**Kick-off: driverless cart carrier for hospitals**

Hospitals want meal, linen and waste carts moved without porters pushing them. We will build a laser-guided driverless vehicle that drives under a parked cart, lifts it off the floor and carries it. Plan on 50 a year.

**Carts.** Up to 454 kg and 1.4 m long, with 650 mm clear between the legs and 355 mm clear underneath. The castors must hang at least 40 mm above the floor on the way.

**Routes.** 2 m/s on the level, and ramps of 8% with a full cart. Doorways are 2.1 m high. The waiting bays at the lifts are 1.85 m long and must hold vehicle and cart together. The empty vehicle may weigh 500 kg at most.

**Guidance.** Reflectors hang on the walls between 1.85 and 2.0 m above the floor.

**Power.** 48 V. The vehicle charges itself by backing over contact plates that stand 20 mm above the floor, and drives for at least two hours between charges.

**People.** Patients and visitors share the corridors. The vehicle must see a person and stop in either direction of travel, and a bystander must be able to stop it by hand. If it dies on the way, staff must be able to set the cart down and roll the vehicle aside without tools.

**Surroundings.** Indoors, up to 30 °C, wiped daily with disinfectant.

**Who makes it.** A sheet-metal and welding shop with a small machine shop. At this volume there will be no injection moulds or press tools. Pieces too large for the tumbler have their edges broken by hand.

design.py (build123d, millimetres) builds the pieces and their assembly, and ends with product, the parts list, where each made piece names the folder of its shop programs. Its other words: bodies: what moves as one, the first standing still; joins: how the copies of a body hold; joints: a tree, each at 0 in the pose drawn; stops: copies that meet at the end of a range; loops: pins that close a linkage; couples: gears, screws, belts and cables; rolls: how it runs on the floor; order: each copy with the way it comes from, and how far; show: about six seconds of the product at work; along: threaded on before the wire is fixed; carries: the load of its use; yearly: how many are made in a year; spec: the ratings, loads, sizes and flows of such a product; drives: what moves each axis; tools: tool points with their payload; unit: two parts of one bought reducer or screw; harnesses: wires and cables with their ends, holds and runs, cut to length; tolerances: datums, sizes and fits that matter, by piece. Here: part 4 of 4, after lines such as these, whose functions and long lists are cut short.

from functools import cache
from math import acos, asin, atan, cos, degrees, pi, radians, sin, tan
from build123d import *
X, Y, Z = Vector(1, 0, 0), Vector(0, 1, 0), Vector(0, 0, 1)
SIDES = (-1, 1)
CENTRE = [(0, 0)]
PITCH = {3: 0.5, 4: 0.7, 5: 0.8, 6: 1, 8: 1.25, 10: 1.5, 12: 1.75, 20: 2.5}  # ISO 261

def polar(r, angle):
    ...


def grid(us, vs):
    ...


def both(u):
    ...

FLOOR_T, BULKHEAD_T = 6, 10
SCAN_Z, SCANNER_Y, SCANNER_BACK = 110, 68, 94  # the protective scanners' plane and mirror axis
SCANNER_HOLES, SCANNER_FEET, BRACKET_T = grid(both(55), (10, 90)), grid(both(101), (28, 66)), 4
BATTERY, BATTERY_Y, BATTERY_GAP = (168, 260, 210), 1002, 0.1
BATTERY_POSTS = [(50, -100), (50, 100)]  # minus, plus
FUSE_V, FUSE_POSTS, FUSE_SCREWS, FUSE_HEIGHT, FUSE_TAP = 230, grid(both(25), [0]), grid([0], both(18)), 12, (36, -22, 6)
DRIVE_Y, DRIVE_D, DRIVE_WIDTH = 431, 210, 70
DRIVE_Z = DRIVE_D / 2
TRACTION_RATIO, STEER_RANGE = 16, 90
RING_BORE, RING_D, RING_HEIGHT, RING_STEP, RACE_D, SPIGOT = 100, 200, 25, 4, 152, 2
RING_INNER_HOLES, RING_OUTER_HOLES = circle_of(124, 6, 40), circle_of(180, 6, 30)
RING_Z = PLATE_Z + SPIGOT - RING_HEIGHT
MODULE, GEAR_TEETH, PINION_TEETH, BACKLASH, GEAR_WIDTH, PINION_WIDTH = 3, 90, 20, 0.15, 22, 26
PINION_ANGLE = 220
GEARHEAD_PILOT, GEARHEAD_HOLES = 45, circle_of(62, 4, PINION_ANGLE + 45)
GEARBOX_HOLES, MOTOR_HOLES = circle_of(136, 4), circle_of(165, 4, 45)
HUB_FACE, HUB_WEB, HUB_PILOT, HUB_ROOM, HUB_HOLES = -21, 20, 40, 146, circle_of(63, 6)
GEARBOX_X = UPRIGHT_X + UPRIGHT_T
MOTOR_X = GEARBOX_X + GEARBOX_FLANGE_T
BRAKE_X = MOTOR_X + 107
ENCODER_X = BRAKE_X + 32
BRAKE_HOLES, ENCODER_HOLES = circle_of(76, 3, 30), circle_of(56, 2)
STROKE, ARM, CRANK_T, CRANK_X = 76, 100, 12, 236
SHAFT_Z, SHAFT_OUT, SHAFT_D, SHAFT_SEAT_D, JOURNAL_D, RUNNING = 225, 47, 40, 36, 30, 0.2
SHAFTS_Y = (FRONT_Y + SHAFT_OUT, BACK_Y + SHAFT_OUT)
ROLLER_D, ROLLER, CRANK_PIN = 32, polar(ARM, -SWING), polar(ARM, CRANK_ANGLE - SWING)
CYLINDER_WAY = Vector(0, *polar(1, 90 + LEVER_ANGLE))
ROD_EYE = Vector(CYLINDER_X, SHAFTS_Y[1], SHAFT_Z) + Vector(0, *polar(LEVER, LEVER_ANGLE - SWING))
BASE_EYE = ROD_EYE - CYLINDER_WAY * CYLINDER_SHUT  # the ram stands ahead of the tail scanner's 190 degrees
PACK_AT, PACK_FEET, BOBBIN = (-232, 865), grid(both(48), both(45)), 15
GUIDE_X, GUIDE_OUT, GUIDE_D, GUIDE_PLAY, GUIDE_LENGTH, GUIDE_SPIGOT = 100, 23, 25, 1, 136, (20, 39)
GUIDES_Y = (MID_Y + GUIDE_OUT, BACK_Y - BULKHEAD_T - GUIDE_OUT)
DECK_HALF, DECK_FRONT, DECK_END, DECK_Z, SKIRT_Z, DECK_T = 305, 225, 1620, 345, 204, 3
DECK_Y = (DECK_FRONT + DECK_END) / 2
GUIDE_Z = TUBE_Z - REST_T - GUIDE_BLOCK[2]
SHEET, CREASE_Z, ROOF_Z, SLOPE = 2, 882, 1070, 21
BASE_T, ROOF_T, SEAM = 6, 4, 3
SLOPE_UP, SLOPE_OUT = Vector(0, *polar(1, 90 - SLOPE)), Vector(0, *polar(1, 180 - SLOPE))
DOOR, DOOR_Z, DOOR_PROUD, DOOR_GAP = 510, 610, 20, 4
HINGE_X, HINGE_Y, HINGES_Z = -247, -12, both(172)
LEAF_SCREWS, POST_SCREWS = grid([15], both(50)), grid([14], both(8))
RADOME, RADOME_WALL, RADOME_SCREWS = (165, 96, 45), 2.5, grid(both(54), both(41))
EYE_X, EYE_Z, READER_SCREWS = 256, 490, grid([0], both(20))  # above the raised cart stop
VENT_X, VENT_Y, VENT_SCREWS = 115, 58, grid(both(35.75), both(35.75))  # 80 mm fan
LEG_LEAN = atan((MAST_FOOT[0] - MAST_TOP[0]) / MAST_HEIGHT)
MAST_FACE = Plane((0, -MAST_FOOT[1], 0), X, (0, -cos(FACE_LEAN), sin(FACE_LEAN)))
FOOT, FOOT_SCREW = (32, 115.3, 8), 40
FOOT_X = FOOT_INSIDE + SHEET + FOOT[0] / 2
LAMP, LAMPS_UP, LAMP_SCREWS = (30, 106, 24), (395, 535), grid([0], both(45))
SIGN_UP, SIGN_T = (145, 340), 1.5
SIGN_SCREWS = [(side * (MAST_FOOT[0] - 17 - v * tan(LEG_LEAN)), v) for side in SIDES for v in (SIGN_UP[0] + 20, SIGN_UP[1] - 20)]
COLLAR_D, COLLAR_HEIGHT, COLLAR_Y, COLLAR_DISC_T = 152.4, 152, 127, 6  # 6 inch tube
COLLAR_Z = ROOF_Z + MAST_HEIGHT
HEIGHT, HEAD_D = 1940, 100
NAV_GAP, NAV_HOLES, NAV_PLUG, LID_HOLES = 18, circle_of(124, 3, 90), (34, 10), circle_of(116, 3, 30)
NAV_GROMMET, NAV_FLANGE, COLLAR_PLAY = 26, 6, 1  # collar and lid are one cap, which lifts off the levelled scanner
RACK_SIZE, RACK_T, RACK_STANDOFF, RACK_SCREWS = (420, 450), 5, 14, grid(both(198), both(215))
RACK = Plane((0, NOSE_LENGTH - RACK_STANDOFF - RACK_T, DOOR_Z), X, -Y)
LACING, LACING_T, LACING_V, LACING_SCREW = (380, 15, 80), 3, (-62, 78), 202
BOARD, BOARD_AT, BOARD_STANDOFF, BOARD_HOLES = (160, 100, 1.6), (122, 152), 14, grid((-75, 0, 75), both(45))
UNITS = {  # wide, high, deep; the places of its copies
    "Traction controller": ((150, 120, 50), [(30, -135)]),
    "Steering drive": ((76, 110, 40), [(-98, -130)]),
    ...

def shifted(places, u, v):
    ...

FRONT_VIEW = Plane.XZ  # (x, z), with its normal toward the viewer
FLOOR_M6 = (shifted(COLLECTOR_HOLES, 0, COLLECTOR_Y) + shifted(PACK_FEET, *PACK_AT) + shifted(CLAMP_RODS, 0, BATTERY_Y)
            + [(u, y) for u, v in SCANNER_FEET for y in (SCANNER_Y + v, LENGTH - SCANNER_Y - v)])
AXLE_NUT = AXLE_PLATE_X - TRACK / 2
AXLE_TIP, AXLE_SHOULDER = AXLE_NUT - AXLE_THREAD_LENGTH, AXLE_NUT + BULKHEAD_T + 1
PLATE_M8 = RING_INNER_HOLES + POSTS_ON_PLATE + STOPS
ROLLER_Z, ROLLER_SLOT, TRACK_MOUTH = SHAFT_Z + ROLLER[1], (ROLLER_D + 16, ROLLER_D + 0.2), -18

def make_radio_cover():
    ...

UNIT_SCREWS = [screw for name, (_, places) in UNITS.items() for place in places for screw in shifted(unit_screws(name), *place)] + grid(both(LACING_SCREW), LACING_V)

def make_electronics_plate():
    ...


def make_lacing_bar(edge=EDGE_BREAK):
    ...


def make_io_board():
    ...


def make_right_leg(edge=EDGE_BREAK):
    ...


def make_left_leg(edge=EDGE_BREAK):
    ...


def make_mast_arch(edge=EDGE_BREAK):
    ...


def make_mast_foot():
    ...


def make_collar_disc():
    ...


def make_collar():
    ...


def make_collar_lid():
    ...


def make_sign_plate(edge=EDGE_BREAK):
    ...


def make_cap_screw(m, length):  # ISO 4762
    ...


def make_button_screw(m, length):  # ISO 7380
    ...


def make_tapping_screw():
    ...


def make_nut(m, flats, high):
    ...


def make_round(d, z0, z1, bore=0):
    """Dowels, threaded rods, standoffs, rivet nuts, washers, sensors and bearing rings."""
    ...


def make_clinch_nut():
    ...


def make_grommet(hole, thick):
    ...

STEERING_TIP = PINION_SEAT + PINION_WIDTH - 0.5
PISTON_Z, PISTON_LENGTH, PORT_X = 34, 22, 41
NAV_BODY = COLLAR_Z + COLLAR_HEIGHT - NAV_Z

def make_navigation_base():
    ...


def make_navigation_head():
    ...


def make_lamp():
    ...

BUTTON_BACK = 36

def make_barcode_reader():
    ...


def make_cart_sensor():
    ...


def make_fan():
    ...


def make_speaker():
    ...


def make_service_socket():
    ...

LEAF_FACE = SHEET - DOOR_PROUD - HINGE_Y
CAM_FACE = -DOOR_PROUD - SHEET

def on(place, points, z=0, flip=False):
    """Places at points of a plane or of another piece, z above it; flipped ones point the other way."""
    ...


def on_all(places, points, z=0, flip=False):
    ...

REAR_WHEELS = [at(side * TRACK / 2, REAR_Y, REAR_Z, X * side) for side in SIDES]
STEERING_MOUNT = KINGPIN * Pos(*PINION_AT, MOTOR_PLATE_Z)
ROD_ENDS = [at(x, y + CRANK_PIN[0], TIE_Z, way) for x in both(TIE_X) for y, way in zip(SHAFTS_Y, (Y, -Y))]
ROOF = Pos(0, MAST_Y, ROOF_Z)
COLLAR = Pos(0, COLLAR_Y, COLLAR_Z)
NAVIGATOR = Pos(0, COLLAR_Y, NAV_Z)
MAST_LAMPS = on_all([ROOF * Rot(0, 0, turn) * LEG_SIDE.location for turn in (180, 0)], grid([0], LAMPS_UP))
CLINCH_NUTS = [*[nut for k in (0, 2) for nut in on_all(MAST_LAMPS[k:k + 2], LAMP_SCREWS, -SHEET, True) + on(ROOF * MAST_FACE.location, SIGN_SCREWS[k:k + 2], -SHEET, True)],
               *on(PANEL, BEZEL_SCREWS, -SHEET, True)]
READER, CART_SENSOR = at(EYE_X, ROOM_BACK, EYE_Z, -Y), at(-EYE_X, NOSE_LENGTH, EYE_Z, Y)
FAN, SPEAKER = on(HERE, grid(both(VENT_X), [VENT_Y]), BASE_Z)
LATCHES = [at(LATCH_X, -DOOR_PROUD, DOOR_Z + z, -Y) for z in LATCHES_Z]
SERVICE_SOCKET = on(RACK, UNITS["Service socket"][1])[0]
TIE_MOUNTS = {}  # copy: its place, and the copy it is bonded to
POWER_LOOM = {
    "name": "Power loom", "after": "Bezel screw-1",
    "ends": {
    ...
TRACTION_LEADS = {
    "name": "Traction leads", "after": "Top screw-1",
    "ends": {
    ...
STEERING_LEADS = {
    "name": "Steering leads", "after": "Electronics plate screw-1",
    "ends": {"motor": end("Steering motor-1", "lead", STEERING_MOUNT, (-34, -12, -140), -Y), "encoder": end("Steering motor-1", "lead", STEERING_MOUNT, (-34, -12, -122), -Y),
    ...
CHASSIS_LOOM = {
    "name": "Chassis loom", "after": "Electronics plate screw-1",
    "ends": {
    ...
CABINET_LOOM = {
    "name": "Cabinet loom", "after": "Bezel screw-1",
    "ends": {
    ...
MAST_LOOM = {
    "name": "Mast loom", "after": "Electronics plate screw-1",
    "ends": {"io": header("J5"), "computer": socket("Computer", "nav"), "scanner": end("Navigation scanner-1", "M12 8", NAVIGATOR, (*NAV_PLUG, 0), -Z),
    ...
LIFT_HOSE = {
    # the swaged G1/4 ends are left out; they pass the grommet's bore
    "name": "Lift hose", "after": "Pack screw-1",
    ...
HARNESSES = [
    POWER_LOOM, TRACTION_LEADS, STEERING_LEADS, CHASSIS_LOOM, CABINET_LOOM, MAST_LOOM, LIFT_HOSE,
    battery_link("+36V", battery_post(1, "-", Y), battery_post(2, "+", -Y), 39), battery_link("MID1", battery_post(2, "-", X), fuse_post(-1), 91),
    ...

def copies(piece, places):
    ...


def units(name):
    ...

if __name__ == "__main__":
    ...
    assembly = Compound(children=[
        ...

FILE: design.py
        ROOF * make_radio_cover(),  # Radio cover-1
        *copies(make_tapping_screw(), on(ROOF, RADOME_SCREWS, -ROOF_T, True)),  # Radio cover screw
        READER * make_barcode_reader(),  # Barcode reader-1
        *copies(make_button_screw(4, 8), on(READER, READER_SCREWS, -SHEET, True)),  # Reader screw
        CART_SENSOR * make_cart_sensor(),  # Cart sensor-1
        *copies(make_nut(18, 24, 4), on(CART_SENSOR, CENTRE, -SHEET, True)),  # Cart sensor nut
        FAN * make_fan(),  # Filter fan-1
        *copies(make_cap_screw(4, 35), on(FAN, VENT_SCREWS, 30)),  # Fan screw
        SPEAKER * make_speaker(),  # Speaker-1
        *copies(make_cap_screw(4, 8), on(SPEAKER, VENT_SCREWS, 3)),  # Speaker screw

        *copies(make_round(8.7, 0, RACK_STANDOFF, 6), on(RACK, RACK_SCREWS, -RACK_T - RACK_STANDOFF)),  # Plate standoff
        RACK.location * make_electronics_plate(),  # Electronics plate-1
        *copies(make_cap_screw(6, 12), on(RACK, RACK_SCREWS)),  # Electronics plate screw
        *copies(make_lacing_bar(), on(RACK, grid([0], LACING_V))),  # Lacing bar
        *units("Traction controller"),  # Traction controller
        *units("Steering drive"),  # Steering drive
        *units("Converter"),  # Converter
        *units("Fuse block"),  # Fuse block
        *units("Contactor"),  # Contactor
        *units("Negative block"),  # Negative block
        *units("Fuse module"),  # Fuse module
        *units("Computer"),  # Computer
        *units("Safety controller"),  # Safety controller
        SERVICE_SOCKET * make_service_socket(),  # Service socket-1
        *copies(make_cap_screw(4, 8), on(RACK, UNIT_SCREWS, 3)),  # Unit screw
        *copies(make_round(4.2, 0, BOARD_STANDOFF, 3), on(RACK, shifted(BOARD_HOLES, *BOARD_AT), -RACK_T)),  # Board standoff
        *copies(make_io_board(), on(RACK, [BOARD_AT], BOARD_STANDOFF - RACK_T)),  # IO board
        *copies(make_button_screw(3, 8), on(RACK, shifted(BOARD_HOLES, *BOARD_AT), BOARD_STANDOFF - RACK_T + BOARD[2])),  # Board screw

        ROOF * make_left_leg(),  # Left mast leg-1
        ROOF * make_right_leg(),  # Right mast leg-1
        ROOF * make_mast_arch(),  # Mast arch-1
        *copies(make_mast_foot(), on(ROOF, grid(both(FOOT_X), [0]))),  # Mast foot
        *copies(make_cap_screw(8, 12), on(ROOF, grid(both(FOOT_X), both(FOOT_SCREW)), -ROOF_T, True)),  # Mast screw
        COLLAR * make_collar_disc(),  # Collar disc-1
        COLLAR * Pos(*NAV_PLUG) * make_grommet(NAV_GROMMET, COLLAR_DISC_T),  # Collar grommet-1
        COLLAR * make_collar(),  # Collar-1
        COLLAR * Pos(0, 0, COLLAR_HEIGHT) * make_collar_lid(),  # Collar lid-1
        *copies(make_button_screw(3, 8), on(COLLAR, LID_HOLES, COLLAR_HEIGHT + SHEET)),  # Collar lid screw
        *copies(make_round(5, -40, 0), on(COLLAR, NAV_HOLES, 40)),  # Levelling stud
        NAVIGATOR * make_navigation_base(),  # Navigation scanner-1
        NAVIGATOR * make_navigation_head(),  # Navigation head-1
        *copies(make_nut(5, 8, 4.7), on(COLLAR, NAV_HOLES, COLLAR_DISC_T) + on(NAVIGATOR, NAV_HOLES, 0, True) + on(NAVIGATOR, NAV_HOLES, NAV_FLANGE)),  # Levelling nut
        *copies(make_lamp(), MAST_LAMPS[::2]),  # Red lamp
        *copies(make_lamp(), MAST_LAMPS[1::2]),  # Amber lamp
        *copies(make_button_screw(4, 10), on_all(MAST_LAMPS, LAMP_SCREWS, 5)),  # Mast lamp screw
        ROOF * MAST_FACE.location * make_sign_plate(),  # Sign plate-1
        *copies(make_button_screw(4, 6), on(ROOF * MAST_FACE.location, SIGN_SCREWS, SIGN_T)),  # Sign screw
        *copies(make_clinch_nut(), CLINCH_NUTS),  # Clinch nut
    ])


# The product

def each(name, count=1, first=1):
    return [f"{name}-{k}" for k in range(first, first + count)]


def ones(*names):
    return [f"{name}-1" for name in names]


def all_of(count, *names, first=1):
    return [copy for name in names for copy in each(name, count, first)]


def made(material, finish, *names, **more):
    return {name: {"folder": name.lower().replace(" ", "_"), "material": material, "finish": finish, **more} for name in names}


def standard(size, *names):
    return {name: {"bought": size} for name in names}


def bought(what, grams, finish, material="steel", threads=(), **more):
    return {"bought": what, "grams": grams, "finish": finish, "material": material, "threads": list(threads), **more}


def thread(d, z0, z1, places=CENTRE, plane=Plane.XY, pitch=None, male=False):
    return [{"male": male, "d": d, "pitch": pitch or PITCH[d], "from": plane.from_local_coords((u, v, z0)), "to": plane.from_local_coords((u, v, z1))} for u, v in places]


def put(names, way=None, travel=40, **more):
    names = [names] if isinstance(names, str) else names
    return {"put": names, **({"from": way, "travel": travel} if way else {}), **more}


def through_door(names, *moves):
    """A step inside the cabinet: the moves lead from the piece's place to behind the door's opening."""
    return put(names, path=[*moves, Y * -260])


def group(name, *steps):
    return {"group": name, "steps": list(steps)}


def tie_mounts(*carriers, way=Z * 320):
    return [put(mount, path=[Plane(place).z_dir * 5, way]) for mount, (place, carrier) in TIE_MOUNTS.items() if carrier in carriers]


def joined(how, first, *others):
    return [[first, other, how] for other in others]


def hinge(name, carrier, moves, point, axis, **more):
    return {"name": name, "type": "hinge", "on": carrier, "moves": moves, "at": point, "axis": axis, **more}


def rear_wheel_steps(k, out):
    bearing = lambda n: [f"Bearing outer ring-{n}", f"Bearing inner ring-{n}"]
    return [group(f"rear wheel {k}", put(f"Rear hub-{k}"), put(f"Rear tyre-{k}", -out, 70), put(bearing(2 * k - 1), -out), put(f"Bearing spacer-{k}", out, 50),
                put(bearing(2 * k), out),
                  put(f"Axle spacer-{k}", -out)),
            put(f"@rear wheel {k}", Z, 300), put(f"Rear axle-{k}", out, 130), put(f"Axle nut-{k}", -out)]


def rocker_steps(k):
    n = 2 * k - 1
    arms = [put("Cylinder arm-2", -X, 180), put("Cylinder arm-1", -X, 150)] if k == 2 else []
    return [group(f"rocker {k}", put(f"Lift shaft-{k}"), *arms, put(f"Bell crank-{n}", -X, 60), put(f"Bell crank-{n + 1}", X, 60)),
            *[group(f"bushed block {j}", put(f"Shaft block-{j}"), put(f"Shaft bush-{j}", way)) for j, way in ((n, X), (n + 1, -X))],
            group(f"lift shaft {k}", put(f"@rocker {k}"), put(f"@bushed block {n}", -X), put(f"@bushed block {n + 1}", X),
                  *[step for j, out in ((n, -X), (n + 1, X)) for step in (put(f"Cam follower-{j}", -out), put(f"Follower nut-{j}", out))]),
            put(f"@lift shaft {k}", path=[Y * 10, Z * 200]) if k == 1 else put(f"@lift shaft {k}", Z, 200),
            put(each("Block screw", 4, 4 * k - 3), path=[Y * 95, Z * 120]),
            put(each("Grease nipple", 2, n), path=[Y * 30, Z * 120])]


def tie_rod_steps(k):
    ends, pins, out = ((2 * k - 1, -Y), (2 * k, Y)), (k, k + 2), X * SIDES[k - 1]
    return [*[group(f"rod end {n}", put([f"Rod end-{n}", f"Rod end ball-{n}"]), put(f"Rod end nut-{n}", -way)) for n, way in ends],
            group(f"tie rod {k}", put(f"Tie rod-{k}"), *[put(f"@rod end {n}", way) for n, way in ends]),
            put([f"Crank pin washer-{2 * n - 1}" for n in pins], Z, 80), put(f"@tie rod {k}", Z, 80),
            put([f"Crank pin washer-{2 * n}" for n in pins], Z, 80), put([f"Crank pin-{n}" for n in pins], out)]


def mast_leg(k):
    nuts = each("Clinch nut", 6, 6 * k - 5)
    return group(f"leg {k}", put(MAST_LEGS[k - 1]), put(nuts[:4], -LEG_OUT[k - 1], 150), put(nuts[4:], path=[Y * 20, LEG_OUT[k - 1] * -200]))


WHITE, GREY, ZINC, BLACK = "#e6e8f0 paint", "dark grey paint", "zinc steel", "black plastic"
S235, S355, DC01, C45, STAINLESS = "mild steel S235", "structural steel S355", "steel DC01", "steel C45", "stainless steel 304"
GEARBOX = "planetary wheel gearbox 110, two stages, 16:1, 160 N m, with taper roller bearings and lip seal"
TRACTION_MOTOR = "permanent-magnet AC motor 48 V 1500 W, 6 N m to 2400 rpm, 3000 rpm at most, with thermistor"
BRAKE = "spring-applied brake 24 V 20 W 9 N m, with varistor"
ENCODER = "hollow-shaft sine-cosine safety encoder 5 V"
STEERING_MOTOR = "servo gearmotor 48 V 200 W with planetary gearbox 50:1 and absolute encoder"
SLEWING_RING = "sealed four-point slewing bearing 100 x 200 x 25"
RAM = "single-acting hydraulic cylinder 50/25 x 50, 100 bar, with bushed eyes, hose-burst valve, rod seal and wiper"
NAVIGATION = "laser navigation scanner 24 V 12 W with motor and angle encoder"
PROTECTION = "safety laser scanner 24 V 17 W, 190 degrees, eight pairs of protective and warning fields"
CHARGING = "sprung charging collector, two poles, 60 A"
EMERGENCY = "emergency stop switch 22 mm, two break contacts"
DISPLAY = "operator terminal 24 V 8 W with 5.7 inch touch screen and keypad"
WHEEL_BEARING = "ball bearing 6206-2RS, 30 x 62 x 16"
ROD_END = "rod end SA12 K, male M12"
HINGE, LATCH = "concealed enclosure hinge, 90 degrees", "quarter-turn swing-handle latch"
BUTTON_THREAD = thread(22, 0, -BUTTON_BACK, pitch=1, male=True)
BULKHEADS = ones("Front bulkhead", "Mid bulkhead", "Tail bulkhead")
MAST_LEGS, ON_CRANKS = ones("Left mast leg", "Right mast leg"), ("Bell crank", "Cam follower", "Follower nut", "Crank pin")
LEG_OUT = [Vector(side * cos(LEG_LEAN), 0, sin(LEG_LEAN)) for side in SIDES]

product = {
    "name": "Laser-guided hospital cart transport AGV",
    "yearly": 50,
    "pieces": {
        **made(S235, WHITE, "Left wall", "Right wall", "Front bulkhead", "Mid bulkhead", "Tail bulkhead", "Axle plate", "Plate bearer", "Cabinet ledge", "Cylinder lug",
               "Tail sill", "Cabinet roof", "Cabinet base", "Mast foot", "Collar disc", "Collar"),
        **made(DC01, WHITE, "Battery tray", "Cabinet shell", "Cabinet hood", "Cabinet back", "Door gutter", "Door", "Left mast leg", "Right mast leg", "Mast arch",
            "Collar lid", "Sign plate"),
        **made(S235, GREY, "Floor", threads=thread(6, 0, FLOOR_T, FLOOR_M6)),
        **made(S235, GREY, "Carrier disc", "Carrier upright", "Carrier rib", "Lead tray", "Deck tube", "Front stringer", "Rear stringer", "Sensor flag"),
        **made(S235, ZINC, "Battery clamp", "Scanner bracket", "Switch bracket", "Drive plate", "Motor plate", "Lacing bar", "Guide sleeve"),
        **made(S355, GREY, "Lift shaft", "Bell crank", "Cylinder arm", "Deck rail"),
        **made(S355, ZINC, "Roller track"),
        **made(C45, "blackened steel", "Steering gear", "Steering pinion", "Cylinder pin"),
        **made(C45, "blackened steel", "Rear axle", threads=thread(20, AXLE_TIP, AXLE_NUT, male=True)),
        **made(C45, ZINC, "Tie rod", "Motor post", "Steering stop", "Bearing spacer", "Axle spacer"),
        **made("cast iron", GREY, "Rear hub", "Drive hub"),
        **made(STAINLESS, "stainless steel", "Deck cover", "Cart stop", "Guide post"),
        **made("aluminium 6061-T6", "aluminium", "Shaft block"),
        **made("aluminium 5052-H32", "black paint", "Bezel", "Strip packing"),
        **made("phosphor bronze", "bronze", "Shaft bush"),
        **made("brass C260", "brass", "Name plate"),
        **made("aluminium 5052-H32", "aluminium", "Electronics plate"),
        **made("acetal (POM)", "white plastic", "Guide block", "Coil lid"),
        **made("rubber NBR", "black rubber", "Deck strip", "Rest pad"),
        **made("acrylic", BLACK, "Side pane"),
        **made("acrylic", "clear", "Diagram cover"),
        **made("PA12", WHITE, "Radio cover"),
        **made("FR4", "green", "IO board"),
        **standard("ISO4762 M3x8", "Encoder screw"),
        **standard("ISO4762 M4x6", "Fuse holder screw"),
        **standard("ISO4762 M4x8", "Unit screw", "Modem screw", "Speaker screw"),
        **standard("ISO4762 M4x35", "Fan screw"),
        **standard("ISO4762 M5x12", "Pinion screw", "Switch bracket screw"),
        **standard("ISO4762 M5x35", "Brake screw"),
        **standard("ISO4762 M6x8", "Terminal screw"),
        **standard("ISO4762 M6x10", "Bracket screw", "Pack screw"),
        **standard("ISO4762 M6x12", "Collector screw", "Scanner screw", "Electronics plate screw"),
        **standard("ISO4762 M8x12", "Mast screw"),
        **standard("ISO4762 M8x16", "Cabinet screw"),
        **standard("ISO4762 M8x20", "Top screw", "Motor plate screw"),
        **standard("ISO4762 M8x30", "Wheel screw"),
        **standard("ISO4762 M8x25", "Gearbox screw", "Motor screw"),
        **standard("ISO4762 M8x50", "Carrier screw", "Guide screw"),
        **standard("ISO4762 M10x18", "Track screw"),
        **standard("ISO4762 M10x25", "Drive plate screw"),
        **standard("ISO4762 M10x90", "Block screw"),
        **standard("ISO4762 M12x35", "Crank pin"),
        **standard("ISO7380 M3x5", "Port screw"),
        **standard("ISO7380 M3x8", "Panel screw", "Board screw", "Collar lid screw"),
        **standard("ISO7380 M4x6", "Hinge leaf screw", "Sign screw"),
        **standard("ISO7380 M4x8", "Bezel screw", "Reader screw"),
        **standard("ISO7380 M4x10", "Coil lid screw", "Tail lamp screw", "Mast lamp screw", "Diagram screw"),
        **standard("ISO7380 M5x8", "Hinge post screw", "Latch screw"),
        **standard("ISO7380 M5x20", "Gearhead screw"),
        **standard("ISO7380 M6x35", "Deck screw"),
        **standard("ISO7380 M10x16", "Earthing screw"),
        **standard("TAPPING 3.5x13", "Radio cover screw"),
        **standard("ROD M5x40", "Levelling stud"),
        **standard("ROD M6x235", "Clamp rod"),
        **standard("ISO10511 M4", "Diagram nut"),
        **standard("ISO4032 M5", "Levelling nut"),
        **standard("ISO4032 M10", "Earthing nut"),
        **standard("ISO7040 M6", "Clamp nut"),
        **standard("ISO4032 M6", "Clamp rod nut"),
        **standard("ISO7040 M20", "Axle nut"),
        **standard("ISO4032 M12x1.5", "Follower nut"),
        **standard("ISO4035 M12", "Rod end nut"),
        **standard("ISO4035 M12x1", "Lift sensor nut"),
        **standard("ISO4035 M10x0.75", "Aerial nut"),
        **standard("ISO2338 8x28", "Drive plate dowel", "Carrier dowel"),
        **standard("ISO2338 10x40", "Steering stop pin"),
        **standard("DIN6799 12", "Pin clip"),
        **standard("STANDOFF M6x14", "Plate standoff"),
        **standard("STANDOFF M3x14", "Board standoff"),
        **standard("CLINCH M4", "Clinch nut"),
        **{name: bought("panel nut M22 x 1", 6, "chrome", "brass", thread(22, 0, 4, pitch=1))
           for name in ("Tail button nut", "Latch nut", "Panel nut", "Emergency stop nut", "Side button nut")},
        "Cart sensor nut": bought("panel nut M18 x 1", 6, "chrome", "brass", thread(18, 0, 4, pitch=1)),
        "Pinion washer": bought("shaft end washer 5.3 x 25 x 2", 7, ZINC),
        "Crank pin washer": bought("rod end spacer 12.2 x 20 x 3.5", 5, ZINC),
        "Rivet nut": bought("knurled rivet nut M6, flush head", 4, ZINC, threads=thread(6, 0, -14)),
        "Tube plug": bought("ribbed plug for square tube 40 x 40 x 3", 8, BLACK, "PE"),
        "Skirt plug": bought("snap-in blanking plug 20 for 3 mm sheet", 1, BLACK, "PE"),
        "Grease nipple": bought("grease nipple DIN 71412 A, M6", 3, ZINC, threads=thread(6, 0, -5.5, male=True)),
        "Grommet": bought("rubber grommet 40/32 for 10 mm plate", 10, "black rubber", "rubber"),
        "Base grommet": bought("rubber grommet 40/32 for 6 mm plate", 8, "black rubber", "rubber"),
        "Collar grommet": bought("rubber grommet 26/18 for 6 mm plate", 4, "black rubber", "rubber"),
        "Tie mount": bought("bonded cable tie mount 20 x 20", 1, "white plastic", "PA6"),
        "Rear tyre": bought("press-on polyurethane tyre 250 x 55 - 210 on a steel band", 2000, "#5a3a22 plastic", "polyurethane"),
        "Drive tyre": bought("press-on polyurethane tyre 210 x 70 - 170 on a steel band", 2100, "#5a3a22 plastic", "polyurethane"),
        "Bearing outer ring": bought(WHEEL_BEARING, 140, "steel"),
        "Bearing inner ring": bought(WHEEL_BEARING, 60, "steel"),
        "Slewing inner ring": bought(SLEWING_RING, 1650, "steel", threads=thread(8, RING_STEP, RING_HEIGHT, RING_INNER_HOLES)),
        "Slewing outer ring": bought(SLEWING_RING, 2050, "steel", threads=thread(8, 0, RING_HEIGHT - RING_STEP, RING_OUTER_HOLES)),
        "Gearbox case": bought(GEARBOX, 3600, "black paint", threads=thread(8, GEARBOX_X, MOTOR_X, MOTOR_HOLES)),
        "Gearbox output": bought(GEARBOX, 1700, "steel", threads=thread(8, HUB_FACE, HUB_FACE + 11, HUB_HOLES)),
        "Gearbox input": bought(GEARBOX, 220, "steel"),
        "Traction stator": bought(TRACTION_MOTOR, 6300, "#27496d paint", "aluminium", thread(5, BRAKE_X - 12, BRAKE_X, BRAKE_HOLES)),
        "Traction rotor": bought(TRACTION_MOTOR, 2700, "steel"),
        "Brake magnet": bought(BRAKE, 1100, ZINC, threads=thread(3, ENCODER_X - 8, ENCODER_X, ENCODER_HOLES)),
        "Brake disc": bought(BRAKE, 110, "steel"),
        "Encoder case": bought(ENCODER, 45, BLACK, "PBT-GF30"),
        "Encoder disc": bought(ENCODER, 15, "aluminium", "aluminium"),
        "Steering gearhead": bought(STEERING_MOTOR, 1600, "steel", threads=thread(5, -12, 0, GEARHEAD_HOLES)),
        "Steering motor": bought(STEERING_MOTOR, 1100, "black paint", "aluminium"),
        "Steering shaft": bought(STEERING_MOTOR, 240, "steel", threads=thread(5, STEERING_TIP - 13, STEERING_TIP)),
        "Cam follower": bought("needle cam follower KR32", 100, "steel", threads=thread(12, CRANK_T, 25, pitch=1.5, male=True)),
        "Rod end": bought(ROD_END, 60, ZINC, threads=thread(12, 22, 54, male=True)),
        "Rod end ball": bought(ROD_END, 25, "steel"),
        "Cylinder barrel": bought(RAM, 1400, "black paint"),
        "Cylinder rod": bought(RAM, 800, "chrome"),
        "Power pack": bought("hydraulic power pack 48 V 500 W, 1.5 l/min, with 1.2 l tank, 24 V start relay, check valve, 60 bar relief valve"
                             " and 24 V lowering valve with flow regulator", 6000, "#3c4046 paint", "aluminium"),
        "Pack mount": bought("anti-vibration bobbin 18 x 15, M6", 14, BLACK, threads=thread(6, 0, -6, male=True) + thread(6, BOBBIN - 8, BOBBIN)),
        "Battery": bought("sealed lead-acid battery 12 V 70 Ah with sunk handle", 22750, "#4a4d52 plastic", "ABS", thread(6, BATTERY[2] - 8, BATTERY[2] + 5, BATTERY_POSTS)),
        "Battery fuse": bought("fuse holder 58 V with a MEGA fuse of 80 A and a tap with a blade fuse of 3 A", 70, BLACK, "PA6-GF30 V0", thread(6, 3, FUSE_HEIGHT, FUSE_POSTS)),
        "Charge collector": bought(CHARGING, 420, "#b8862d plastic", "PA6-GF30"),
        "Collector shoe": bought(CHARGING, 200, "copper", "copper"),  # sprung in the unit, drawn fixed at its lowest
        "Safety scanner": bought(PROTECTION, 2900, "#e8bc12 paint", "aluminium", thread(6, -SCANNER_BACK, 10 - SCANNER_BACK, SCANNER_HOLES, FRONT_VIEW)),
        "Scanner optics": bought(PROTECTION, 400, BLACK, "PC"),
        "Navigation scanner": bought(NAVIGATION, 1900, "#2f6db5 paint", "aluminium", thread(3, NAV_BODY - 8, NAV_BODY, LID_HOLES)),
        "Navigation head": bought(NAVIGATION, 400, BLACK, "PC"),
        "Amber lamp": bought("amber LED marker lamp 24 V 2 W", 60, "#e0601a plastic", "PC"),
        "Red lamp": bought("red LED marker lamp 24 V 2 W", 60, "#8e1018 plastic", "PC"),
        "Tail lamp": bought("amber LED marker lamp 24 V 2 W, rear", 60, "#e0601a plastic", "PC"),
        "Emergency stop": bought(EMERGENCY, 55, "chrome", "zinc", BUTTON_THREAD),
        "Emergency mushroom": bought(EMERGENCY, 15, "#d0141e plastic", "PA6"),
        "Tail stop": bought("low emergency stop switch 22 mm, latching, two break contacts", 35, "#d0141e plastic", "PA6", BUTTON_THREAD),
        "Release switch": bought("key switch 22 mm, 24 V 3 A, three positions, the key free in the middle one only", 50, "chrome", "zinc", BUTTON_THREAD),
        "Soft stop button": bought("push button 22 mm, 24 V", 35, "stainless steel", threads=BUTTON_THREAD),
        "Start button": bought("green push button 22 mm, 24 V", 25, "#14803c plastic", "PA6", BUTTON_THREAD),
        "Key switch": bought("key switch 22 mm with key, three positions (off, automatic, manual), two contacts", 50, "chrome", "zinc", BUTTON_THREAD),
        "Pendant socket": bought("round panel socket 22 mm, 6 poles", 30, "chrome", "zinc", BUTTON_THREAD),
        "Service port": bought("D-sub 9 panel socket", 8, ZINC),
        "Operator terminal": bought(DISPLAY, 700, "#c9cdd0 plastic", "PC-ABS"),
        "Touch screen": bought(DISPLAY, 60, "#26242e plastic", "PC"),
        "Aerial": bought("rod aerial 2.4 GHz with bulkhead SMA socket", 30, BLACK, "PC", thread(10, 0, -14, pitch=0.75, male=True)),
        "Radio modem": bought("WLAN client 24 V 3 W, powered over Ethernet", 150, "aluminium", "aluminium"),
        "Barcode reader": bought("fixed barcode reader 24 V 3 W", 130, "#2f6db5 paint", "aluminium", thread(4, 0, 8, READER_SCREWS)),
        "Cart sensor": bought("photoelectric sensor M18 24 V, PNP", 25, BLACK, "PBT-GF30", thread(18, 0, -BUTTON_BACK, pitch=1, male=True)),
        "Lift sensor": bought("inductive proximity sensor M12 24 V, PNP, 4 mm", 25, "chrome", "brass", thread(12, 0, 40, pitch=1, male=True)),
        "Filter fan": bought("fan 80 mm 24 V 2 W with filter mat", 95, BLACK, "PBT-GF30"),
        "Speaker": bought("loudspeaker 80 mm 8 ohm 5 W", 220, "black paint"),
        "Traction controller": bought("AC motor controller 48 V 100 A with 24 V logic supply, precharge input, encoder repeater and safe torque off", 1200, "aluminium",
                                      "aluminium"),
        "Steering drive": bought("servo drive 48 V 15 A with 24 V logic supply, encoder repeater and safe torque off", 350, "aluminium", "aluminium"),
        "Converter": bought("DC/DC converter 48 V to 24 V 200 W, common negative, with remote on", 480, "aluminium", "aluminium"),
        "Fuse block": bought("fuse block 58 V, one input, two ways for MIDI and two for blade fuses", 140, BLACK, "PA6-GF30 V0"),
        "Contactor": bought("DC contactor 48 V 100 A, coil 24 V, with mirror contact", 380, BLACK, "PA6-GF30 V0"),
        "Negative block": bought("distribution block 125 A, six terminals", 140, "#2f6db5 plastic", "PA6 V0"),
        "Fuse module": bought("electronic fuse module 24 V, eight ways of 2.5 A", 120, "#3c4046 plastic", "PA6 V0"),
        "Service socket": bought("battery connector SB175 in a mounting shell", 180, "#2f6db5 plastic", "PC"),
        "Computer": bought("vehicle computer 24 V 15 W with CAN, Ethernet, serial ports and speech output", 900, "#3c4046 paint", "aluminium"),
        "Safety controller": bought("two-channel safety controller 24 V 4 W with speed monitor for two axes and two relay outputs", 350, "#e8bc12 plastic", "PA6 V0"),
        "Hinge post": bought(HINGE, 50, ZINC, threads=thread(5, HINGE_Y, -6, POST_SCREWS, FRONT_VIEW)),
        "Hinge leaf": bought(HINGE, 80, ZINC, threads=thread(4, -LEAF_FACE - 4, -LEAF_FACE, LEAF_SCREWS, FRONT_VIEW)),
        "Latch housing": bought(LATCH, 90, "brass", "zinc", thread(22, 0, -14, pitch=1, male=True)),
        "Latch handle": bought(LATCH, 65, "brass", "zinc", thread(5, CAM_FACE - 3.9, CAM_FACE + 7)),
        "Latch cam": bought("flat cam for an 8 mm square spindle", 22, ZINC),
        "Door seal": bought("self-adhesive EPDM sponge seal 12 x 6", 20, "black rubber", "foam"),
        "Television camera": bought("shoulder television camera with top light", 4500, "#16171c plastic", "PC-ABS", prop=True),
    },
    "bodies": {
        "chassis": ["Floor-1"],
        "steering unit": ones("Slewing outer ring", "Steering gear", "Steering stop pin", "Carrier disc", "Carrier upright", "Lead tray", "Gearbox case", "Traction stator",
            "Brake magnet", "Encoder case")
        + each("Carrier rib", 2) + each("Carrier dowel", 2) + each("Carrier screw", 6) + each("Gearbox screw", 4) + each("Motor screw", 4) + each("Brake screw", 3)
        + each("Encoder screw", 2) + [mount for mount, (_, carrier) in TIE_MOUNTS.items() if carrier == "Traction stator-1"],
        "pinion": ones("Steering shaft", "Steering pinion", "Pinion washer", "Pinion screw"),
        "drive wheel": ones("Gearbox output", "Drive hub", "Drive tyre") + each("Wheel screw", 6),
        "rotor": ones("Traction rotor", "Gearbox input", "Brake disc", "Encoder disc"),
        **{f"{side} wheel": [f"Rear hub-{k}", f"Rear tyre-{k}"] + each("Bearing outer ring", 2, 2 * k - 1) for k, side in ((1, "left"), (2, "right"))},
        "deck": ones("Deck cover", "Cart stop", "Sensor flag", "Television camera") + each("Deck tube", 3)
        + all_of(2, "Deck rail", "Front stringer", "Rear stringer", "Tube plug", "Skirt plug", "Strip packing", "Deck strip")
        + all_of(4, "Roller track", "Guide post", "Rest pad") + all_of(6, "Rivet nut", "Deck screw") + each("Track screw", 8),
        "front rocker": ["Lift shaft-1", "Rod end ball-1", "Rod end ball-3"] + all_of(2, *ON_CRANKS) + each("Crank pin washer", 4),
        "rear rocker": ["Lift shaft-2", "Rod end ball-2", "Rod end ball-4", "Cylinder pin-2", "Pin clip-2"] + each("Cylinder arm", 2)
        + all_of(2, *ON_CRANKS, first=3) + each("Crank pin washer", 4, 5),
        **{f"{side} tie rod": [f"Tie rod-{k}"] + each("Rod end", 2, 2 * k - 1) + each("Rod end nut", 2, 2 * k - 1) for k, side in ((1, "left"), (2, "right"))},
        "barrel": ["Cylinder barrel-1"],
        "piston": ["Cylinder rod-1"],
        "scanner head": ["Navigation head-1"],
        "door": ones("Door", "Door seal", "Diagram cover") + all_of(2, "Hinge leaf", "Latch housing", "Latch nut") + all_of(4, "Hinge leaf screw", "Diagram screw", "Diagram nut"),
        **{f"{which} latch": [f"Latch handle-{k}", f"Latch cam-{k}", f"Latch screw-{k}"] for k, which in ((1, "lower"), (2, "upper"))},
    },
    "joins": [
        # MIG welds on the chassis, the carrier, the rockers and the deck frame
        *joined("weld", "Floor-1", *ones("Left wall", "Right wall", "Battery tray"), *BULKHEADS, *each("Axle plate", 2), *each("Cylinder lug", 2)),
        *joined("weld", "Left wall-1", "Right wall-1", "Cabinet ledge-1", *BULKHEADS), *joined("weld", "Right wall-1", "Cabinet ledge-2", *BULKHEADS),
        *joined("weld", "Tail sill-1", *ones("Floor", "Left wall", "Right wall"), *each("Cylinder lug", 2)),
        *joined("weld", "Tail bulkhead-1", *all_of(2, "Axle plate", "Cylinder lug")),
        ["Plate bearer-1", "Front bulkhead-1", "weld"], ["Plate bearer-2", "Mid bulkhead-1", "weld"],
        *joined("weld", "Carrier disc-1", "Carrier upright-1", *each("Carrier rib", 2)),
        *joined("weld", "Carrier upright-1", *each("Carrier rib", 2)), *joined("weld", "Lead tray-1", *each("Carrier rib", 2)),
        *joined("weld", "Lift shaft-1", *each("Bell crank", 2)),
        *joined("weld", "Lift shaft-2", *each("Bell crank", 2, 3), *each("Cylinder arm", 2)),
        *[join for k in (1, 2) for join in joined("weld", f"Deck rail-{k}", *each("Deck tube", 3), f"Front stringer-{k}", f"Rear stringer-{k}")],
        *joined("weld", "Deck tube-1", "Guide post-1", "Guide post-3"), *joined("weld", "Deck tube-2", "Guide post-2", "Guide post-4"),
        ["Sensor flag-1", "Rear stringer-2", "weld"],
        # TIG welds on the deck cover, the cabinet and the mast
        ["Cart stop-1", "Deck cover-1", "weld"],
        *joined("weld", "Cabinet shell-1", *ones("Cabinet base", "Cabinet hood", "Cabinet back"), *each("Door gutter", 2)),
        *joined("weld", "Cabinet back-1", *ones("Cabinet base", "Cabinet hood", "Cabinet roof")), ["Cabinet roof-1", "Cabinet hood-1", "weld"],
        *joined("weld", "Left mast leg-1", "Right mast leg-1", "Mast arch-1", "Mast foot-1", "Collar disc-1"),
        *joined("weld", "Right mast leg-1", "Mast arch-1", "Mast foot-2", "Collar disc-1"),
        *joined("weld", "Mast arch-1", *each("Mast foot", 2)), ["Collar-1", "Collar lid-1", "weld"],
        *[join for k in (1, 2) for join in joined("press", f"Rear hub-{k}", f"Rear tyre-{k}", *each("Bearing outer ring", 2, 2 * k - 1))],
        ["Drive tyre-1", "Drive hub-1", "press"],
        # sun pinion and brake hub are pressed up to the rotor's shoulders and driven by its flats; the encoder's hub has a clamping ring
        *joined("press", "Traction rotor-1", *ones("Gearbox input", "Brake disc", "Encoder disc")),
        *joined("press", "Steering gear-1", "Steering stop pin-1", *each("Carrier dowel", 2)),
        *[[f"Drive plate dowel-{k}", f"Plate bearer-{k}", "press"] for k in (1, 2)],
        *[[f"Shaft bush-{k}", f"Shaft block-{k}", "press"] for k in range(1, 5)],
        *joined("press", "Cabinet back-1", *each("Plate standoff", 4)), *joined("press", "Electronics plate-1", *each("Board standoff", 6)),
        *[join for k, sheet in enumerate([*MAST_LEGS, "Cabinet hood-1"]) for join in joined("press", sheet, *each("Clinch nut", 6, 6 * k + 1))],
        *[[f"Rivet nut-{k + 1}", f"Deck tube-{k % 3 + 1}", "crimp"] for k in range(6)],  # upset behind the tube's wall; the bulge isn't drawn
        *[[f"Tube plug-{k}", f"Front stringer-{k}", "press"] for k in (1, 2)],  # its ribs aren't drawn
        *joined("snap", "Deck cover-1", *each("Skirt plug", 2)),
        # Threadlocker where a screw or nut turns with its part; the other screws of drive and lift have it too, unlisted
        *joined("glue", "Gearbox output-1", *each("Wheel screw", 6)), *joined("glue", "Slewing outer ring-1", *each("Carrier screw", 6)),
        ["Pinion screw-1", "Steering shaft-1", "glue"],
        *[[f"{one}-{k}", f"{other}-{k}", "glue"] for k in range(1, 5) for one, other in (("Crank pin", "Bell crank"), ("Follower nut", "Cam follower"))],
        # Bonded pads, strips, plate, seal, pane and tie mounts
        *[[f"Rest pad-{k}", f"Deck tube-{tube}", "glue"] for k, tube in ((1, 1), (2, 1), (3, 2), (4, 2))],
        *[[f"Deck strip-{k}", f"Strip packing-{k}", "glue"] for k in (1, 2)], ["Name plate-1", "Right wall-1", "glue"], ["Door seal-1", "Door-1", "glue"],
        ["Side pane-1", "Left wall-1", "glue"],
        *[[mount, carrier, "glue"] for mount, (_, carrier) in TIE_MOUNTS.items()],
        ["Television camera-1", "Deck cover-1", "rests"],
    ],

    "joints": [
        hinge("steer", "chassis", "steering unit", (0, DRIVE_Y, RING_Z + RING_HEIGHT / 2), Z, range=both(STEER_RANGE)),
        hinge("steering pinion", "chassis", "pinion", STEERING_MOUNT.position, Z),
        hinge("traction", "steering unit", "drive wheel", (0, DRIVE_Y, DRIVE_Z), X),
        hinge("traction rotor", "steering unit", "rotor", (MOTOR_X, DRIVE_Y, DRIVE_Z), X),
        *[hinge(f"{side} wheel", "chassis", f"{side} wheel", wheel.position, X) for side, wheel in zip(("left", "right"), REAR_WHEELS)],
        {"name": "lift", "type": "slide", "on": "chassis", "moves": "deck", "at": (GUIDE_X, GUIDES_Y[0], GUIDE_Z), "axis": Z, "range": [0, STROKE]},
        *[hinge(f"{end} rocker", "chassis", f"{end} rocker", (0, y, SHAFT_Z), X) for end, y in zip(("front", "rear"), SHAFTS_Y)],
        *[hinge(f"{side} tie rod", "rear rocker", f"{side} tie rod", eye.position, X) for side, eye in zip(("left", "right"), ROD_ENDS[1::2])],
        hinge("cylinder swing", "chassis", "barrel", BASE_EYE, X),
        {"name": "ram", "type": "slide", "on": "barrel", "moves": "piston", "at": BASE_EYE + CYLINDER_WAY * PISTON_Z, "axis": CYLINDER_WAY},
        hinge("scanner", "chassis", "scanner head", (0, COLLAR_Y, COLLAR_Z + COLLAR_HEIGHT), Z),
        hinge("door", "chassis", "door", (HINGE_X, HINGE_Y, DOOR_Z), -Z, range=[0, 90], after={"lower latch": 90, "upper latch": 90}, holds_by="hand"),
        *[hinge(f"{which} latch", "door", f"{which} latch", latch.position, Y, range=[0, 90], holds_by=[f"Latch cam-{k}", "Cabinet shell-1"])
          for k, which, latch in zip((1, 2), ("lower", "upper"), LATCHES)],
    ],
    "loops": [
        {"between": ["deck", "rear rocker"], "type": "slot", "along": Y, "at": (0, SHAFTS_Y[1] + ROLLER[0], ROLLER_Z), "axis": X},
        {"between": ["deck", "front rocker"], "type": "slot", "along": Y, "at": (0, SHAFTS_Y[0] + ROLLER[0], ROLLER_Z), "axis": X},
        *[{"between": [f"{side} tie rod", "front rocker"], "at": eye.position, "axis": X} for side, eye in zip(("left", "right"), ROD_ENDS[::2])],
        {"between": ["piston", "rear rocker"], "at": ROD_EYE, "axis": X},
    ],
    "stops": [{"joint": "lift", "at": 0, "between": ["Rest pad-1", "Guide block-1"]}, {"joint": "lift", "at": STROKE, "between": ["Cylinder rod-1", "Cylinder barrel-1"]},
              {"joint": "door", "at": 90, "between": ["Door-1", "Hinge post-1"]}],
    "couples": [
        {"follows": "steering pinion", "drive": "steer", "ratio": -GEAR_TEETH / PINION_TEETH, "between": ["Steering pinion-1", "Steering gear-1"]},
        {"follows": "traction rotor", "drive": "traction", "ratio": TRACTION_RATIO, "between": ["Gearbox input-1", "Gearbox output-1"], "unit": True},
    ],
    "drives": [
        # the brake holds 144 N m, and with the gears' losses puts 152 through a gearbox of 160
        {"joint": "traction", "by": ["Traction stator-1", "Traction rotor-1"], "rated": 91, "peak": 150, "speed": 1091, "brake": True},
        # 0.64 N m x 50 x 4.5 x 0.8, held to the gearhead's rating
        {"joint": "steer", "by": ["Steering gearhead-1", "Steering shaft-1"], "rated": 90, "peak": 180, "speed": 80},
        # 50 and 60 bar on a bore of 50, through arms of 50 to 76; the brake is the shut seat valve
        {"joint": "lift", "by": ["Cylinder barrel-1", "Cylinder rod-1"], "rated": 6200, "peak": 7500, "speed": 20, "brake": True},
        {"joint": "scanner", "by": ["Navigation scanner-1", "Navigation head-1"], "rated": 0.02, "peak": 0.05, "speed": 2880},
    ],
    "rolls": {"along": -Y, "wheels": [["traction", "Drive tyre-1"], ["left wheel", "Rear tyre-1"], ["right wheel", "Rear tyre-2"]], "driven_by": "traction"},
    "tools": [{"on": "Deck cover-1", "at": (0, DECK_Y, DECK_Z), "payload_kg": 454}],
    "carries": [{"on": each("Deck strip", 2), "newtons": 4454}],
    "spec": {"size": [2 * DECK_HALF, DECK_END + DOOR_PROUD, HEIGHT], "grams": 443000, "volts": 48},
    # the welded carrier is bolted to its gear, centred by a plug in their bores; the dowel holes are drilled and reamed through both, and the two stay a pair
    "tolerances": {"together": [["Steering gear", "Carrier disc"]]},
    # Rails
    #   48 V, 38 A (80 A fuse in mid pack): four blocks in series > power loom > service socket > fuse block 1 and negative block;
    #     traction takes 28 A at most without end, steering 5 and the converter 5; the pump's 12 A flow only while the vehicle stands
    #   fuse block 1: MIDI 50 A > main contactor (Contactor-1) > fuse block 2; MIDI 40 A > charge contactor (Contactor-2) > collector;
    #     blade 10 A > converter; blade 5 A > the traction controller's precharge input, which fills both DC links before the contactor shuts
    #   fuse block 2: MIDI 40 A > traction controller; blade 10 A > steering drive; blade 15 A > power pack
    #   24 V, 8 A: converter, switched on by the key > fuse module, 2.5 A a way > cabinet loom > computer, IO board (2 A fuse: VIO; its own 5 V),
    #     safety controller with its scanners, both drives' logic, terminal, pendant and barcode reader
    #   24 V tap, 1 A: the pack's lower half > 3 A fuse > chassis loom > release switch; it needs no converter, controller or main fuse
    #   no rail passes 60 V, and neither pole is joined to the chassis
    # Loads and their drivers
    #   traction motor (38 A, 62 A for seconds), its thermistor and encoder: traction controller, traction leads
    #   steering motor (6 A) and encoder: steering drive, steering leads; both drives take their commands on CAN from the computer
    #   brake: a relay output of the safety controller or the release switch, through diodes on the IO board, J7, traction leads
    #   pump relay and lowering valve (fed by the safety controller's other relay output, SAFE24V), two lift sensors, tail lamps: IO board J4, chassis loom;
    #     the lift hose joins pack and ram
    #   release switch in the tail: left frees the brake, right lowers the deck; off its middle, the safety controller allows no drive
    #   safety scanners (chassis loom): safety controller, which chooses their fields by both drives' repeated encoder signals (cabinet loom);
    #     a warning field slows the vehicle; a protective field stops it by the motor on a watched ramp, then torque goes off and the brake falls in
    #   key switch: its second contact is shut in automatic only; while that is open, the safety controller asks for the pendant's enabling switch
    #   three emergency stops (cabinet and chassis looms), the pendant's enabling switch, or a missed ramp: the safety controller drops torque, brake,
    #     SAFE24V and the main contactor at once; the start button resets it, if the contactor's mirror contact shows it open
    #   charge contactor J2, fan and cart sensor J3, soft stops J6 (cabinet loom), mast lamps J5 (mast loom): IO board, on RS-485
    #   navigation scanner (mast loom), modem (patch lead), terminal, pendant, service port, barcode reader, speaker (cabinet loom): computer
    "harnesses": HARNESSES,
    "order": [
        group("chassis", put("Floor-1"), put("Battery tray-1", Z), put("Tail sill-1", Z), put(each("Cylinder lug", 2), Z), put(BULKHEADS, Z, 60),
              put(each("Axle plate", 2), Z, 260), put(each("Plate bearer", 2), Z, 80), put("Left wall-1", -X, 310), put("Right wall-1", X, 310),
              put(each("Cabinet ledge", 2), Z)),
        put("@chassis"), put(each("Grommet", 7), -Y, 20), put("Name plate-1", -Y), put(each("Drive plate dowel", 2), Z),
        put("Side pane-1", path=[X * 10, Z * 130]), put("Earthing screw-1", -X), put("Earthing nut-1", path=[X * 20, Z * 250]),
        *tie_mounts(*ones("Floor", "Left wall", "Right wall"), *BULKHEADS, *each("Axle plate", 2)),
        *rear_wheel_steps(1, -X), *rear_wheel_steps(2, X),
        put(["Charge collector-1"] + each("Collector shoe", 2), Z, 280), put(each("Collector screw", 4), Z),
        put(each("Tail lamp", 2), Y), put(each("Tail lamp screw", 4), Y), put(ones("Tail stop", "Release switch"), Y, 50), put(each("Tail button nut", 2), -Y),
        put(ones("Cylinder barrel", "Cylinder rod"), Z, 250), put("Cylinder pin-1", path=[X * 90, Z * 250]), put("Pin clip-1", path=[Y * 60, Z * 250]),
        *rocker_steps(1), *rocker_steps(2), put("Cylinder pin-2", path=[X * 56, Z * 100]), put("Pin clip-2", path=[Y * 30, Z * 100]),
        *[step for k, back in ((1, Y), (2, -Y)) for step in (
            group(f"scanner {k}", put(f"Scanner bracket-{k}"), put([f"Safety scanner-{k}", f"Scanner optics-{k}"], -back), put(each("Scanner screw", 4, 4 * k - 3), back),
                  *tie_mounts(f"Scanner bracket-{k}")),
            put(f"@scanner {k}", Z, 320))],
        put(each("Bracket screw", 8), Z),
        put(each("Pack mount", 4), Z), put("Power pack-1", Z, 250), put(each("Pack screw", 4), Z),
        *[step for k in range(1, 5) for step in (group(f"guide {k}", put(f"Guide block-{k}"), put(each("Guide sleeve", 2, 2 * k - 1), Y, 50)), put(f"@guide {k}", Z, 90))],
        put(each("Guide screw", 4), Y, 60), put(each("Guide screw", 4, 5), -Y, 60),
        put("Switch bracket-1", Y, 60), put(each("Switch bracket screw", 2), Y), put(each("Lift sensor", 2), X), put(each("Lift sensor nut", 2), path=[X * -32, Y * 60]),
        group("carrier", put("Carrier disc-1"), put("Carrier upright-1", -Z), put(each("Carrier rib", 2), -X, 150), put("Lead tray-1", -X, 200)),
        group("drive wheel", put("Drive hub-1"), put("Drive tyre-1", X, 80)),
        group("steering motor", put("Motor plate-1"), put(ones("Steering gearhead", "Steering motor", "Steering shaft"), -Z, 50), put(each("Gearhead screw", 4), Z),
              put("Steering pinion-1", Z), put("Pinion washer-1", Z), put("Pinion screw-1", Z), put(each("Motor post", 3), Z), put(each("Motor plate screw", 3), -Z)),
        # on the bench press, so that no force passes the motor's bearings: the pinion with the rotor's rear shoulder on the anvil, the brake's hub with the pinion on it
        group("traction motor", put(ones("Traction stator", "Traction rotor")), put("Gearbox input-1", -X),
              put(ones("Brake magnet", "Brake disc"), X, 55), put(each("Brake screw", 3), X, 45), put(ones("Encoder case", "Encoder disc"), X),
              put(each("Encoder screw", 2), X)),
        group("drive unit", put("Steering gear-1"), put("Steering stop pin-1", Z), put(each("Carrier dowel", 2), -Z), put(ones("Slewing outer ring", "Slewing inner ring"), Z),
              put("@carrier", -Z), put(each("Carrier screw", 6), -Z, 55),
              put(ones("Gearbox case", "Gearbox output"), X, 100), put(each("Gearbox screw", 4), X),
              put("@traction motor", X, 60), put(each("Motor screw", 4), X),
              *tie_mounts("Traction stator-1", way=X * 200), put("@drive wheel", -X, 150), put(each("Wheel screw", 6), -X),
              put(each("Steering stop", 2), Z), put("Drive plate-1", Z), put("@steering motor", path=[Z * -3, Vector(*polar(120, PINION_ANGLE))]),
              put(each("Top screw", len(PLATE_M8)), Z)),
        put("@drive unit", Z, 340), put(each("Drive plate screw", 8), Z), put("Coil lid-1", Z), put(each("Coil lid screw", 3), Z),
        *[put(battery, Z, 260) for battery in each("Battery", 4)],
        put(each("Clamp rod", 2), Z), put(each("Clamp rod nut", 2), Z, 240), put("Battery clamp-1", Z), put(each("Clamp nut", 2), Z),
        *tie_mounts("Battery clamp-1"), put("Battery fuse-1", Z), put(each("Fuse holder screw", 2), Z),
        group("hood", put("Cabinet hood-1"), put(each("Clinch nut", 6, 13), -SLOPE_OUT)),
        group("cabinet body", put("Cabinet back-1"), put(each("Plate standoff", 4), Y), put("Cabinet base-1", -Y), put("Cabinet roof-1", -Y), put("Cabinet shell-1", -Y, 220),
              put("@hood", SLOPE_OUT, 260), put("Door gutter-1", -Y), put("Door gutter-2", -Y)),
        mast_leg(1), mast_leg(2),
        group("mast frame", put("Mast arch-1"), put(each("Mast foot", 2), -Z), put("@leg 1", -X, 80), put("@leg 2", X, 80), put("Collar disc-1", Z)),
        group("mast", put("@mast frame"), put("Collar grommet-1", Z), put("Sign plate-1", MAST_FACE.z_dir), put(each("Sign screw", 4), MAST_FACE.z_dir)),
        group("panel", put("Bezel-1"), put(ones("Operator terminal", "Touch screen"), SLOPE_OUT, 50), put(ones("Service port", "Key switch", "Pendant socket"), SLOPE_OUT, 50),
              put(each("Panel screw", 4) + each("Port screw", 2), SLOPE_OUT), put(each("Panel nut", 2), -SLOPE_OUT)),
        group("electronics", put("Electronics plate-1"), put(each("Board standoff", 6), Y),
              put([copy for name, (_, places) in UNITS.items() for copy in each(name, len(places))], -Y), put(each("Lacing bar", 2), -Y, 70),
              put(each("Unit screw", len(UNIT_SCREWS)), -Y), put("IO board-1", -Y, 90), put(each("Board screw", 6), -Y)),
        group("cabinet", put("@cabinet body"), put(each("Base grommet", 4), -Z, 20),
              *[through_door(mount, Plane(place).z_dir * 30, Vector(-place.position.X, 0, DOOR_Z - place.position.Z))
                  for mount, (place, carrier) in TIE_MOUNTS.items() if "Cabinet" in carrier],
              through_door(ones("Filter fan", "Speaker"), Z * 60), through_door(each("Fan screw", 4) + each("Speaker screw", 4), Z * 70),
              through_door("Barcode reader-1", Y * -30, X * -80), put(each("Reader screw", 2), Y), put("Cart sensor-1", Y), through_door("Cart sensor nut-1", Y * -45, X * 90),
              *[put([f"Emergency stop-{k}", f"Emergency mushroom-{k}"], Z) for k in (1, 2)],
              *[through_door(f"Emergency stop nut-{k}", Z * -300, X * -90 * side) for k, side in zip((1, 2), SIDES)],
              put("Soft stop button-1", -X), put(["Soft stop button-2", "Start button-1"], X),
              through_door("Side button nut-1", X * 120, Z * -250), through_door(each("Side button nut", 2, 2), X * -120, Z * -250),
              put(each("Aerial", 2), Z), through_door(each("Aerial nut", 2), Z * -300), put("Radio modem-1", Z), put(each("Modem screw", 2), Z),
              put("Radio cover-1", Z), through_door(each("Radio cover screw", 4), Z * -300), put("@mast", Z, 200), through_door(each("Mast screw", 4), Z * -300)),
        put("@cabinet", Z), through_door(each("Cabinet screw", 2), Z * 70, X * 90), through_door(each("Cabinet screw", 2, 3), Z * 70, X * -90),
        put("@electronics", -Y, 240), put(each("Electronics plate screw", 4), -Y),
        *[step for k, way in zip((1, 2), LEG_OUT) for step in (put([f"Red lamp-{k}", f"Amber lamp-{k}"], way), put(each("Mast lamp screw", 4, 4 * k - 3), way))],
        put(each("Levelling stud", 3), Z), put(each("Levelling nut", 3), Z), put(each("Levelling nut", 3, 4), Z), put(ones("Navigation scanner", "Navigation head"), Z),
        put(each("Levelling nut", 3, 7), Z, 130), group("scanner cap", put("Collar-1"), put("Collar lid-1", Z)), put("@scanner cap", Z, 220),
        put(each("Collar lid screw", 3), Z), put("@panel", SLOPE_OUT, 60), put(each("Bezel screw", 6), SLOPE_OUT),
        put(each("Terminal screw", 10), Z),
        group("deck frame", put("Deck rail-1"), put(each("Deck tube", 3), X), put("Deck rail-2", X), put(all_of(2, "Front stringer", "Rear stringer"), Z, 50),
              put(each("Guide post", 4) + ["Sensor flag-1"], -Z, 50)),
        group("padded frame", put("@deck frame"), put(each("Rivet nut", 6), Z), put(each("Tube plug", 2), -Y), put(each("Rest pad", 4), -Z, 150)),
        put("@padded frame", Z, 200), put(each("Roller track", 4), path=[Y * 33, Z * 180]), put(each("Track screw", 4), -X), put(each("Track screw", 4, 5), X),
        *tie_rod_steps(1), *tie_rod_steps(2),
        group("deck tray", put("Deck cover-1"), put("Cart stop-1", -Y)),
        put("@deck tray", Z, 130), put(each("Strip packing", 2), Z), put(each("Deck strip", 2), Z), put(each("Deck screw", 6), Z, 50), put("Skirt plug-1", -X), put("Skirt plug-2", X),
        *[put([f"Hinge leaf-{k}", f"Hinge post-{k}"], -Y) for k in (1, 2)], through_door(each("Hinge post screw", 4), Y * 15, X * 50),
        group("door", put("Door-1"), put("Door seal-1", Y), *[put([f"Latch housing-{k}", f"Latch handle-{k}"], -Y) for k in (1, 2)],
              put(each("Latch nut", 2), Y), put(each("Latch cam", 2), Y), put(each("Latch screw", 2), Y),
              put("Diagram cover-1", Y), put(each("Diagram screw", 4), -Y), put(each("Diagram nut", 4), Y)),
        put("@door", path=[X * -14, Y * -60]), put(each("Hinge leaf screw", 4), -Y),
        put("Television camera-1", Z),
    ],
    "show": [
        {"move": {"traction": -400, "scanner": 720}, "seconds": 1.5},
        {"move": {"lift": STROKE, "scanner": 1440}, "seconds": 1.5},
        {"light": True, "seconds": 0.3},
        {"move": {"steer": STEER_RANGE, "scanner": 1800}, "seconds": 0.7},
        {"move": {"steer": 0, "scanner": 2160}, "seconds": 0.7},
        {"move": {"traction": 0, "scanner": 2880}, "seconds": 1.5},
        {"move": {"lift": 0, "scanner": 3600}, "seconds": 1},
    ],
}
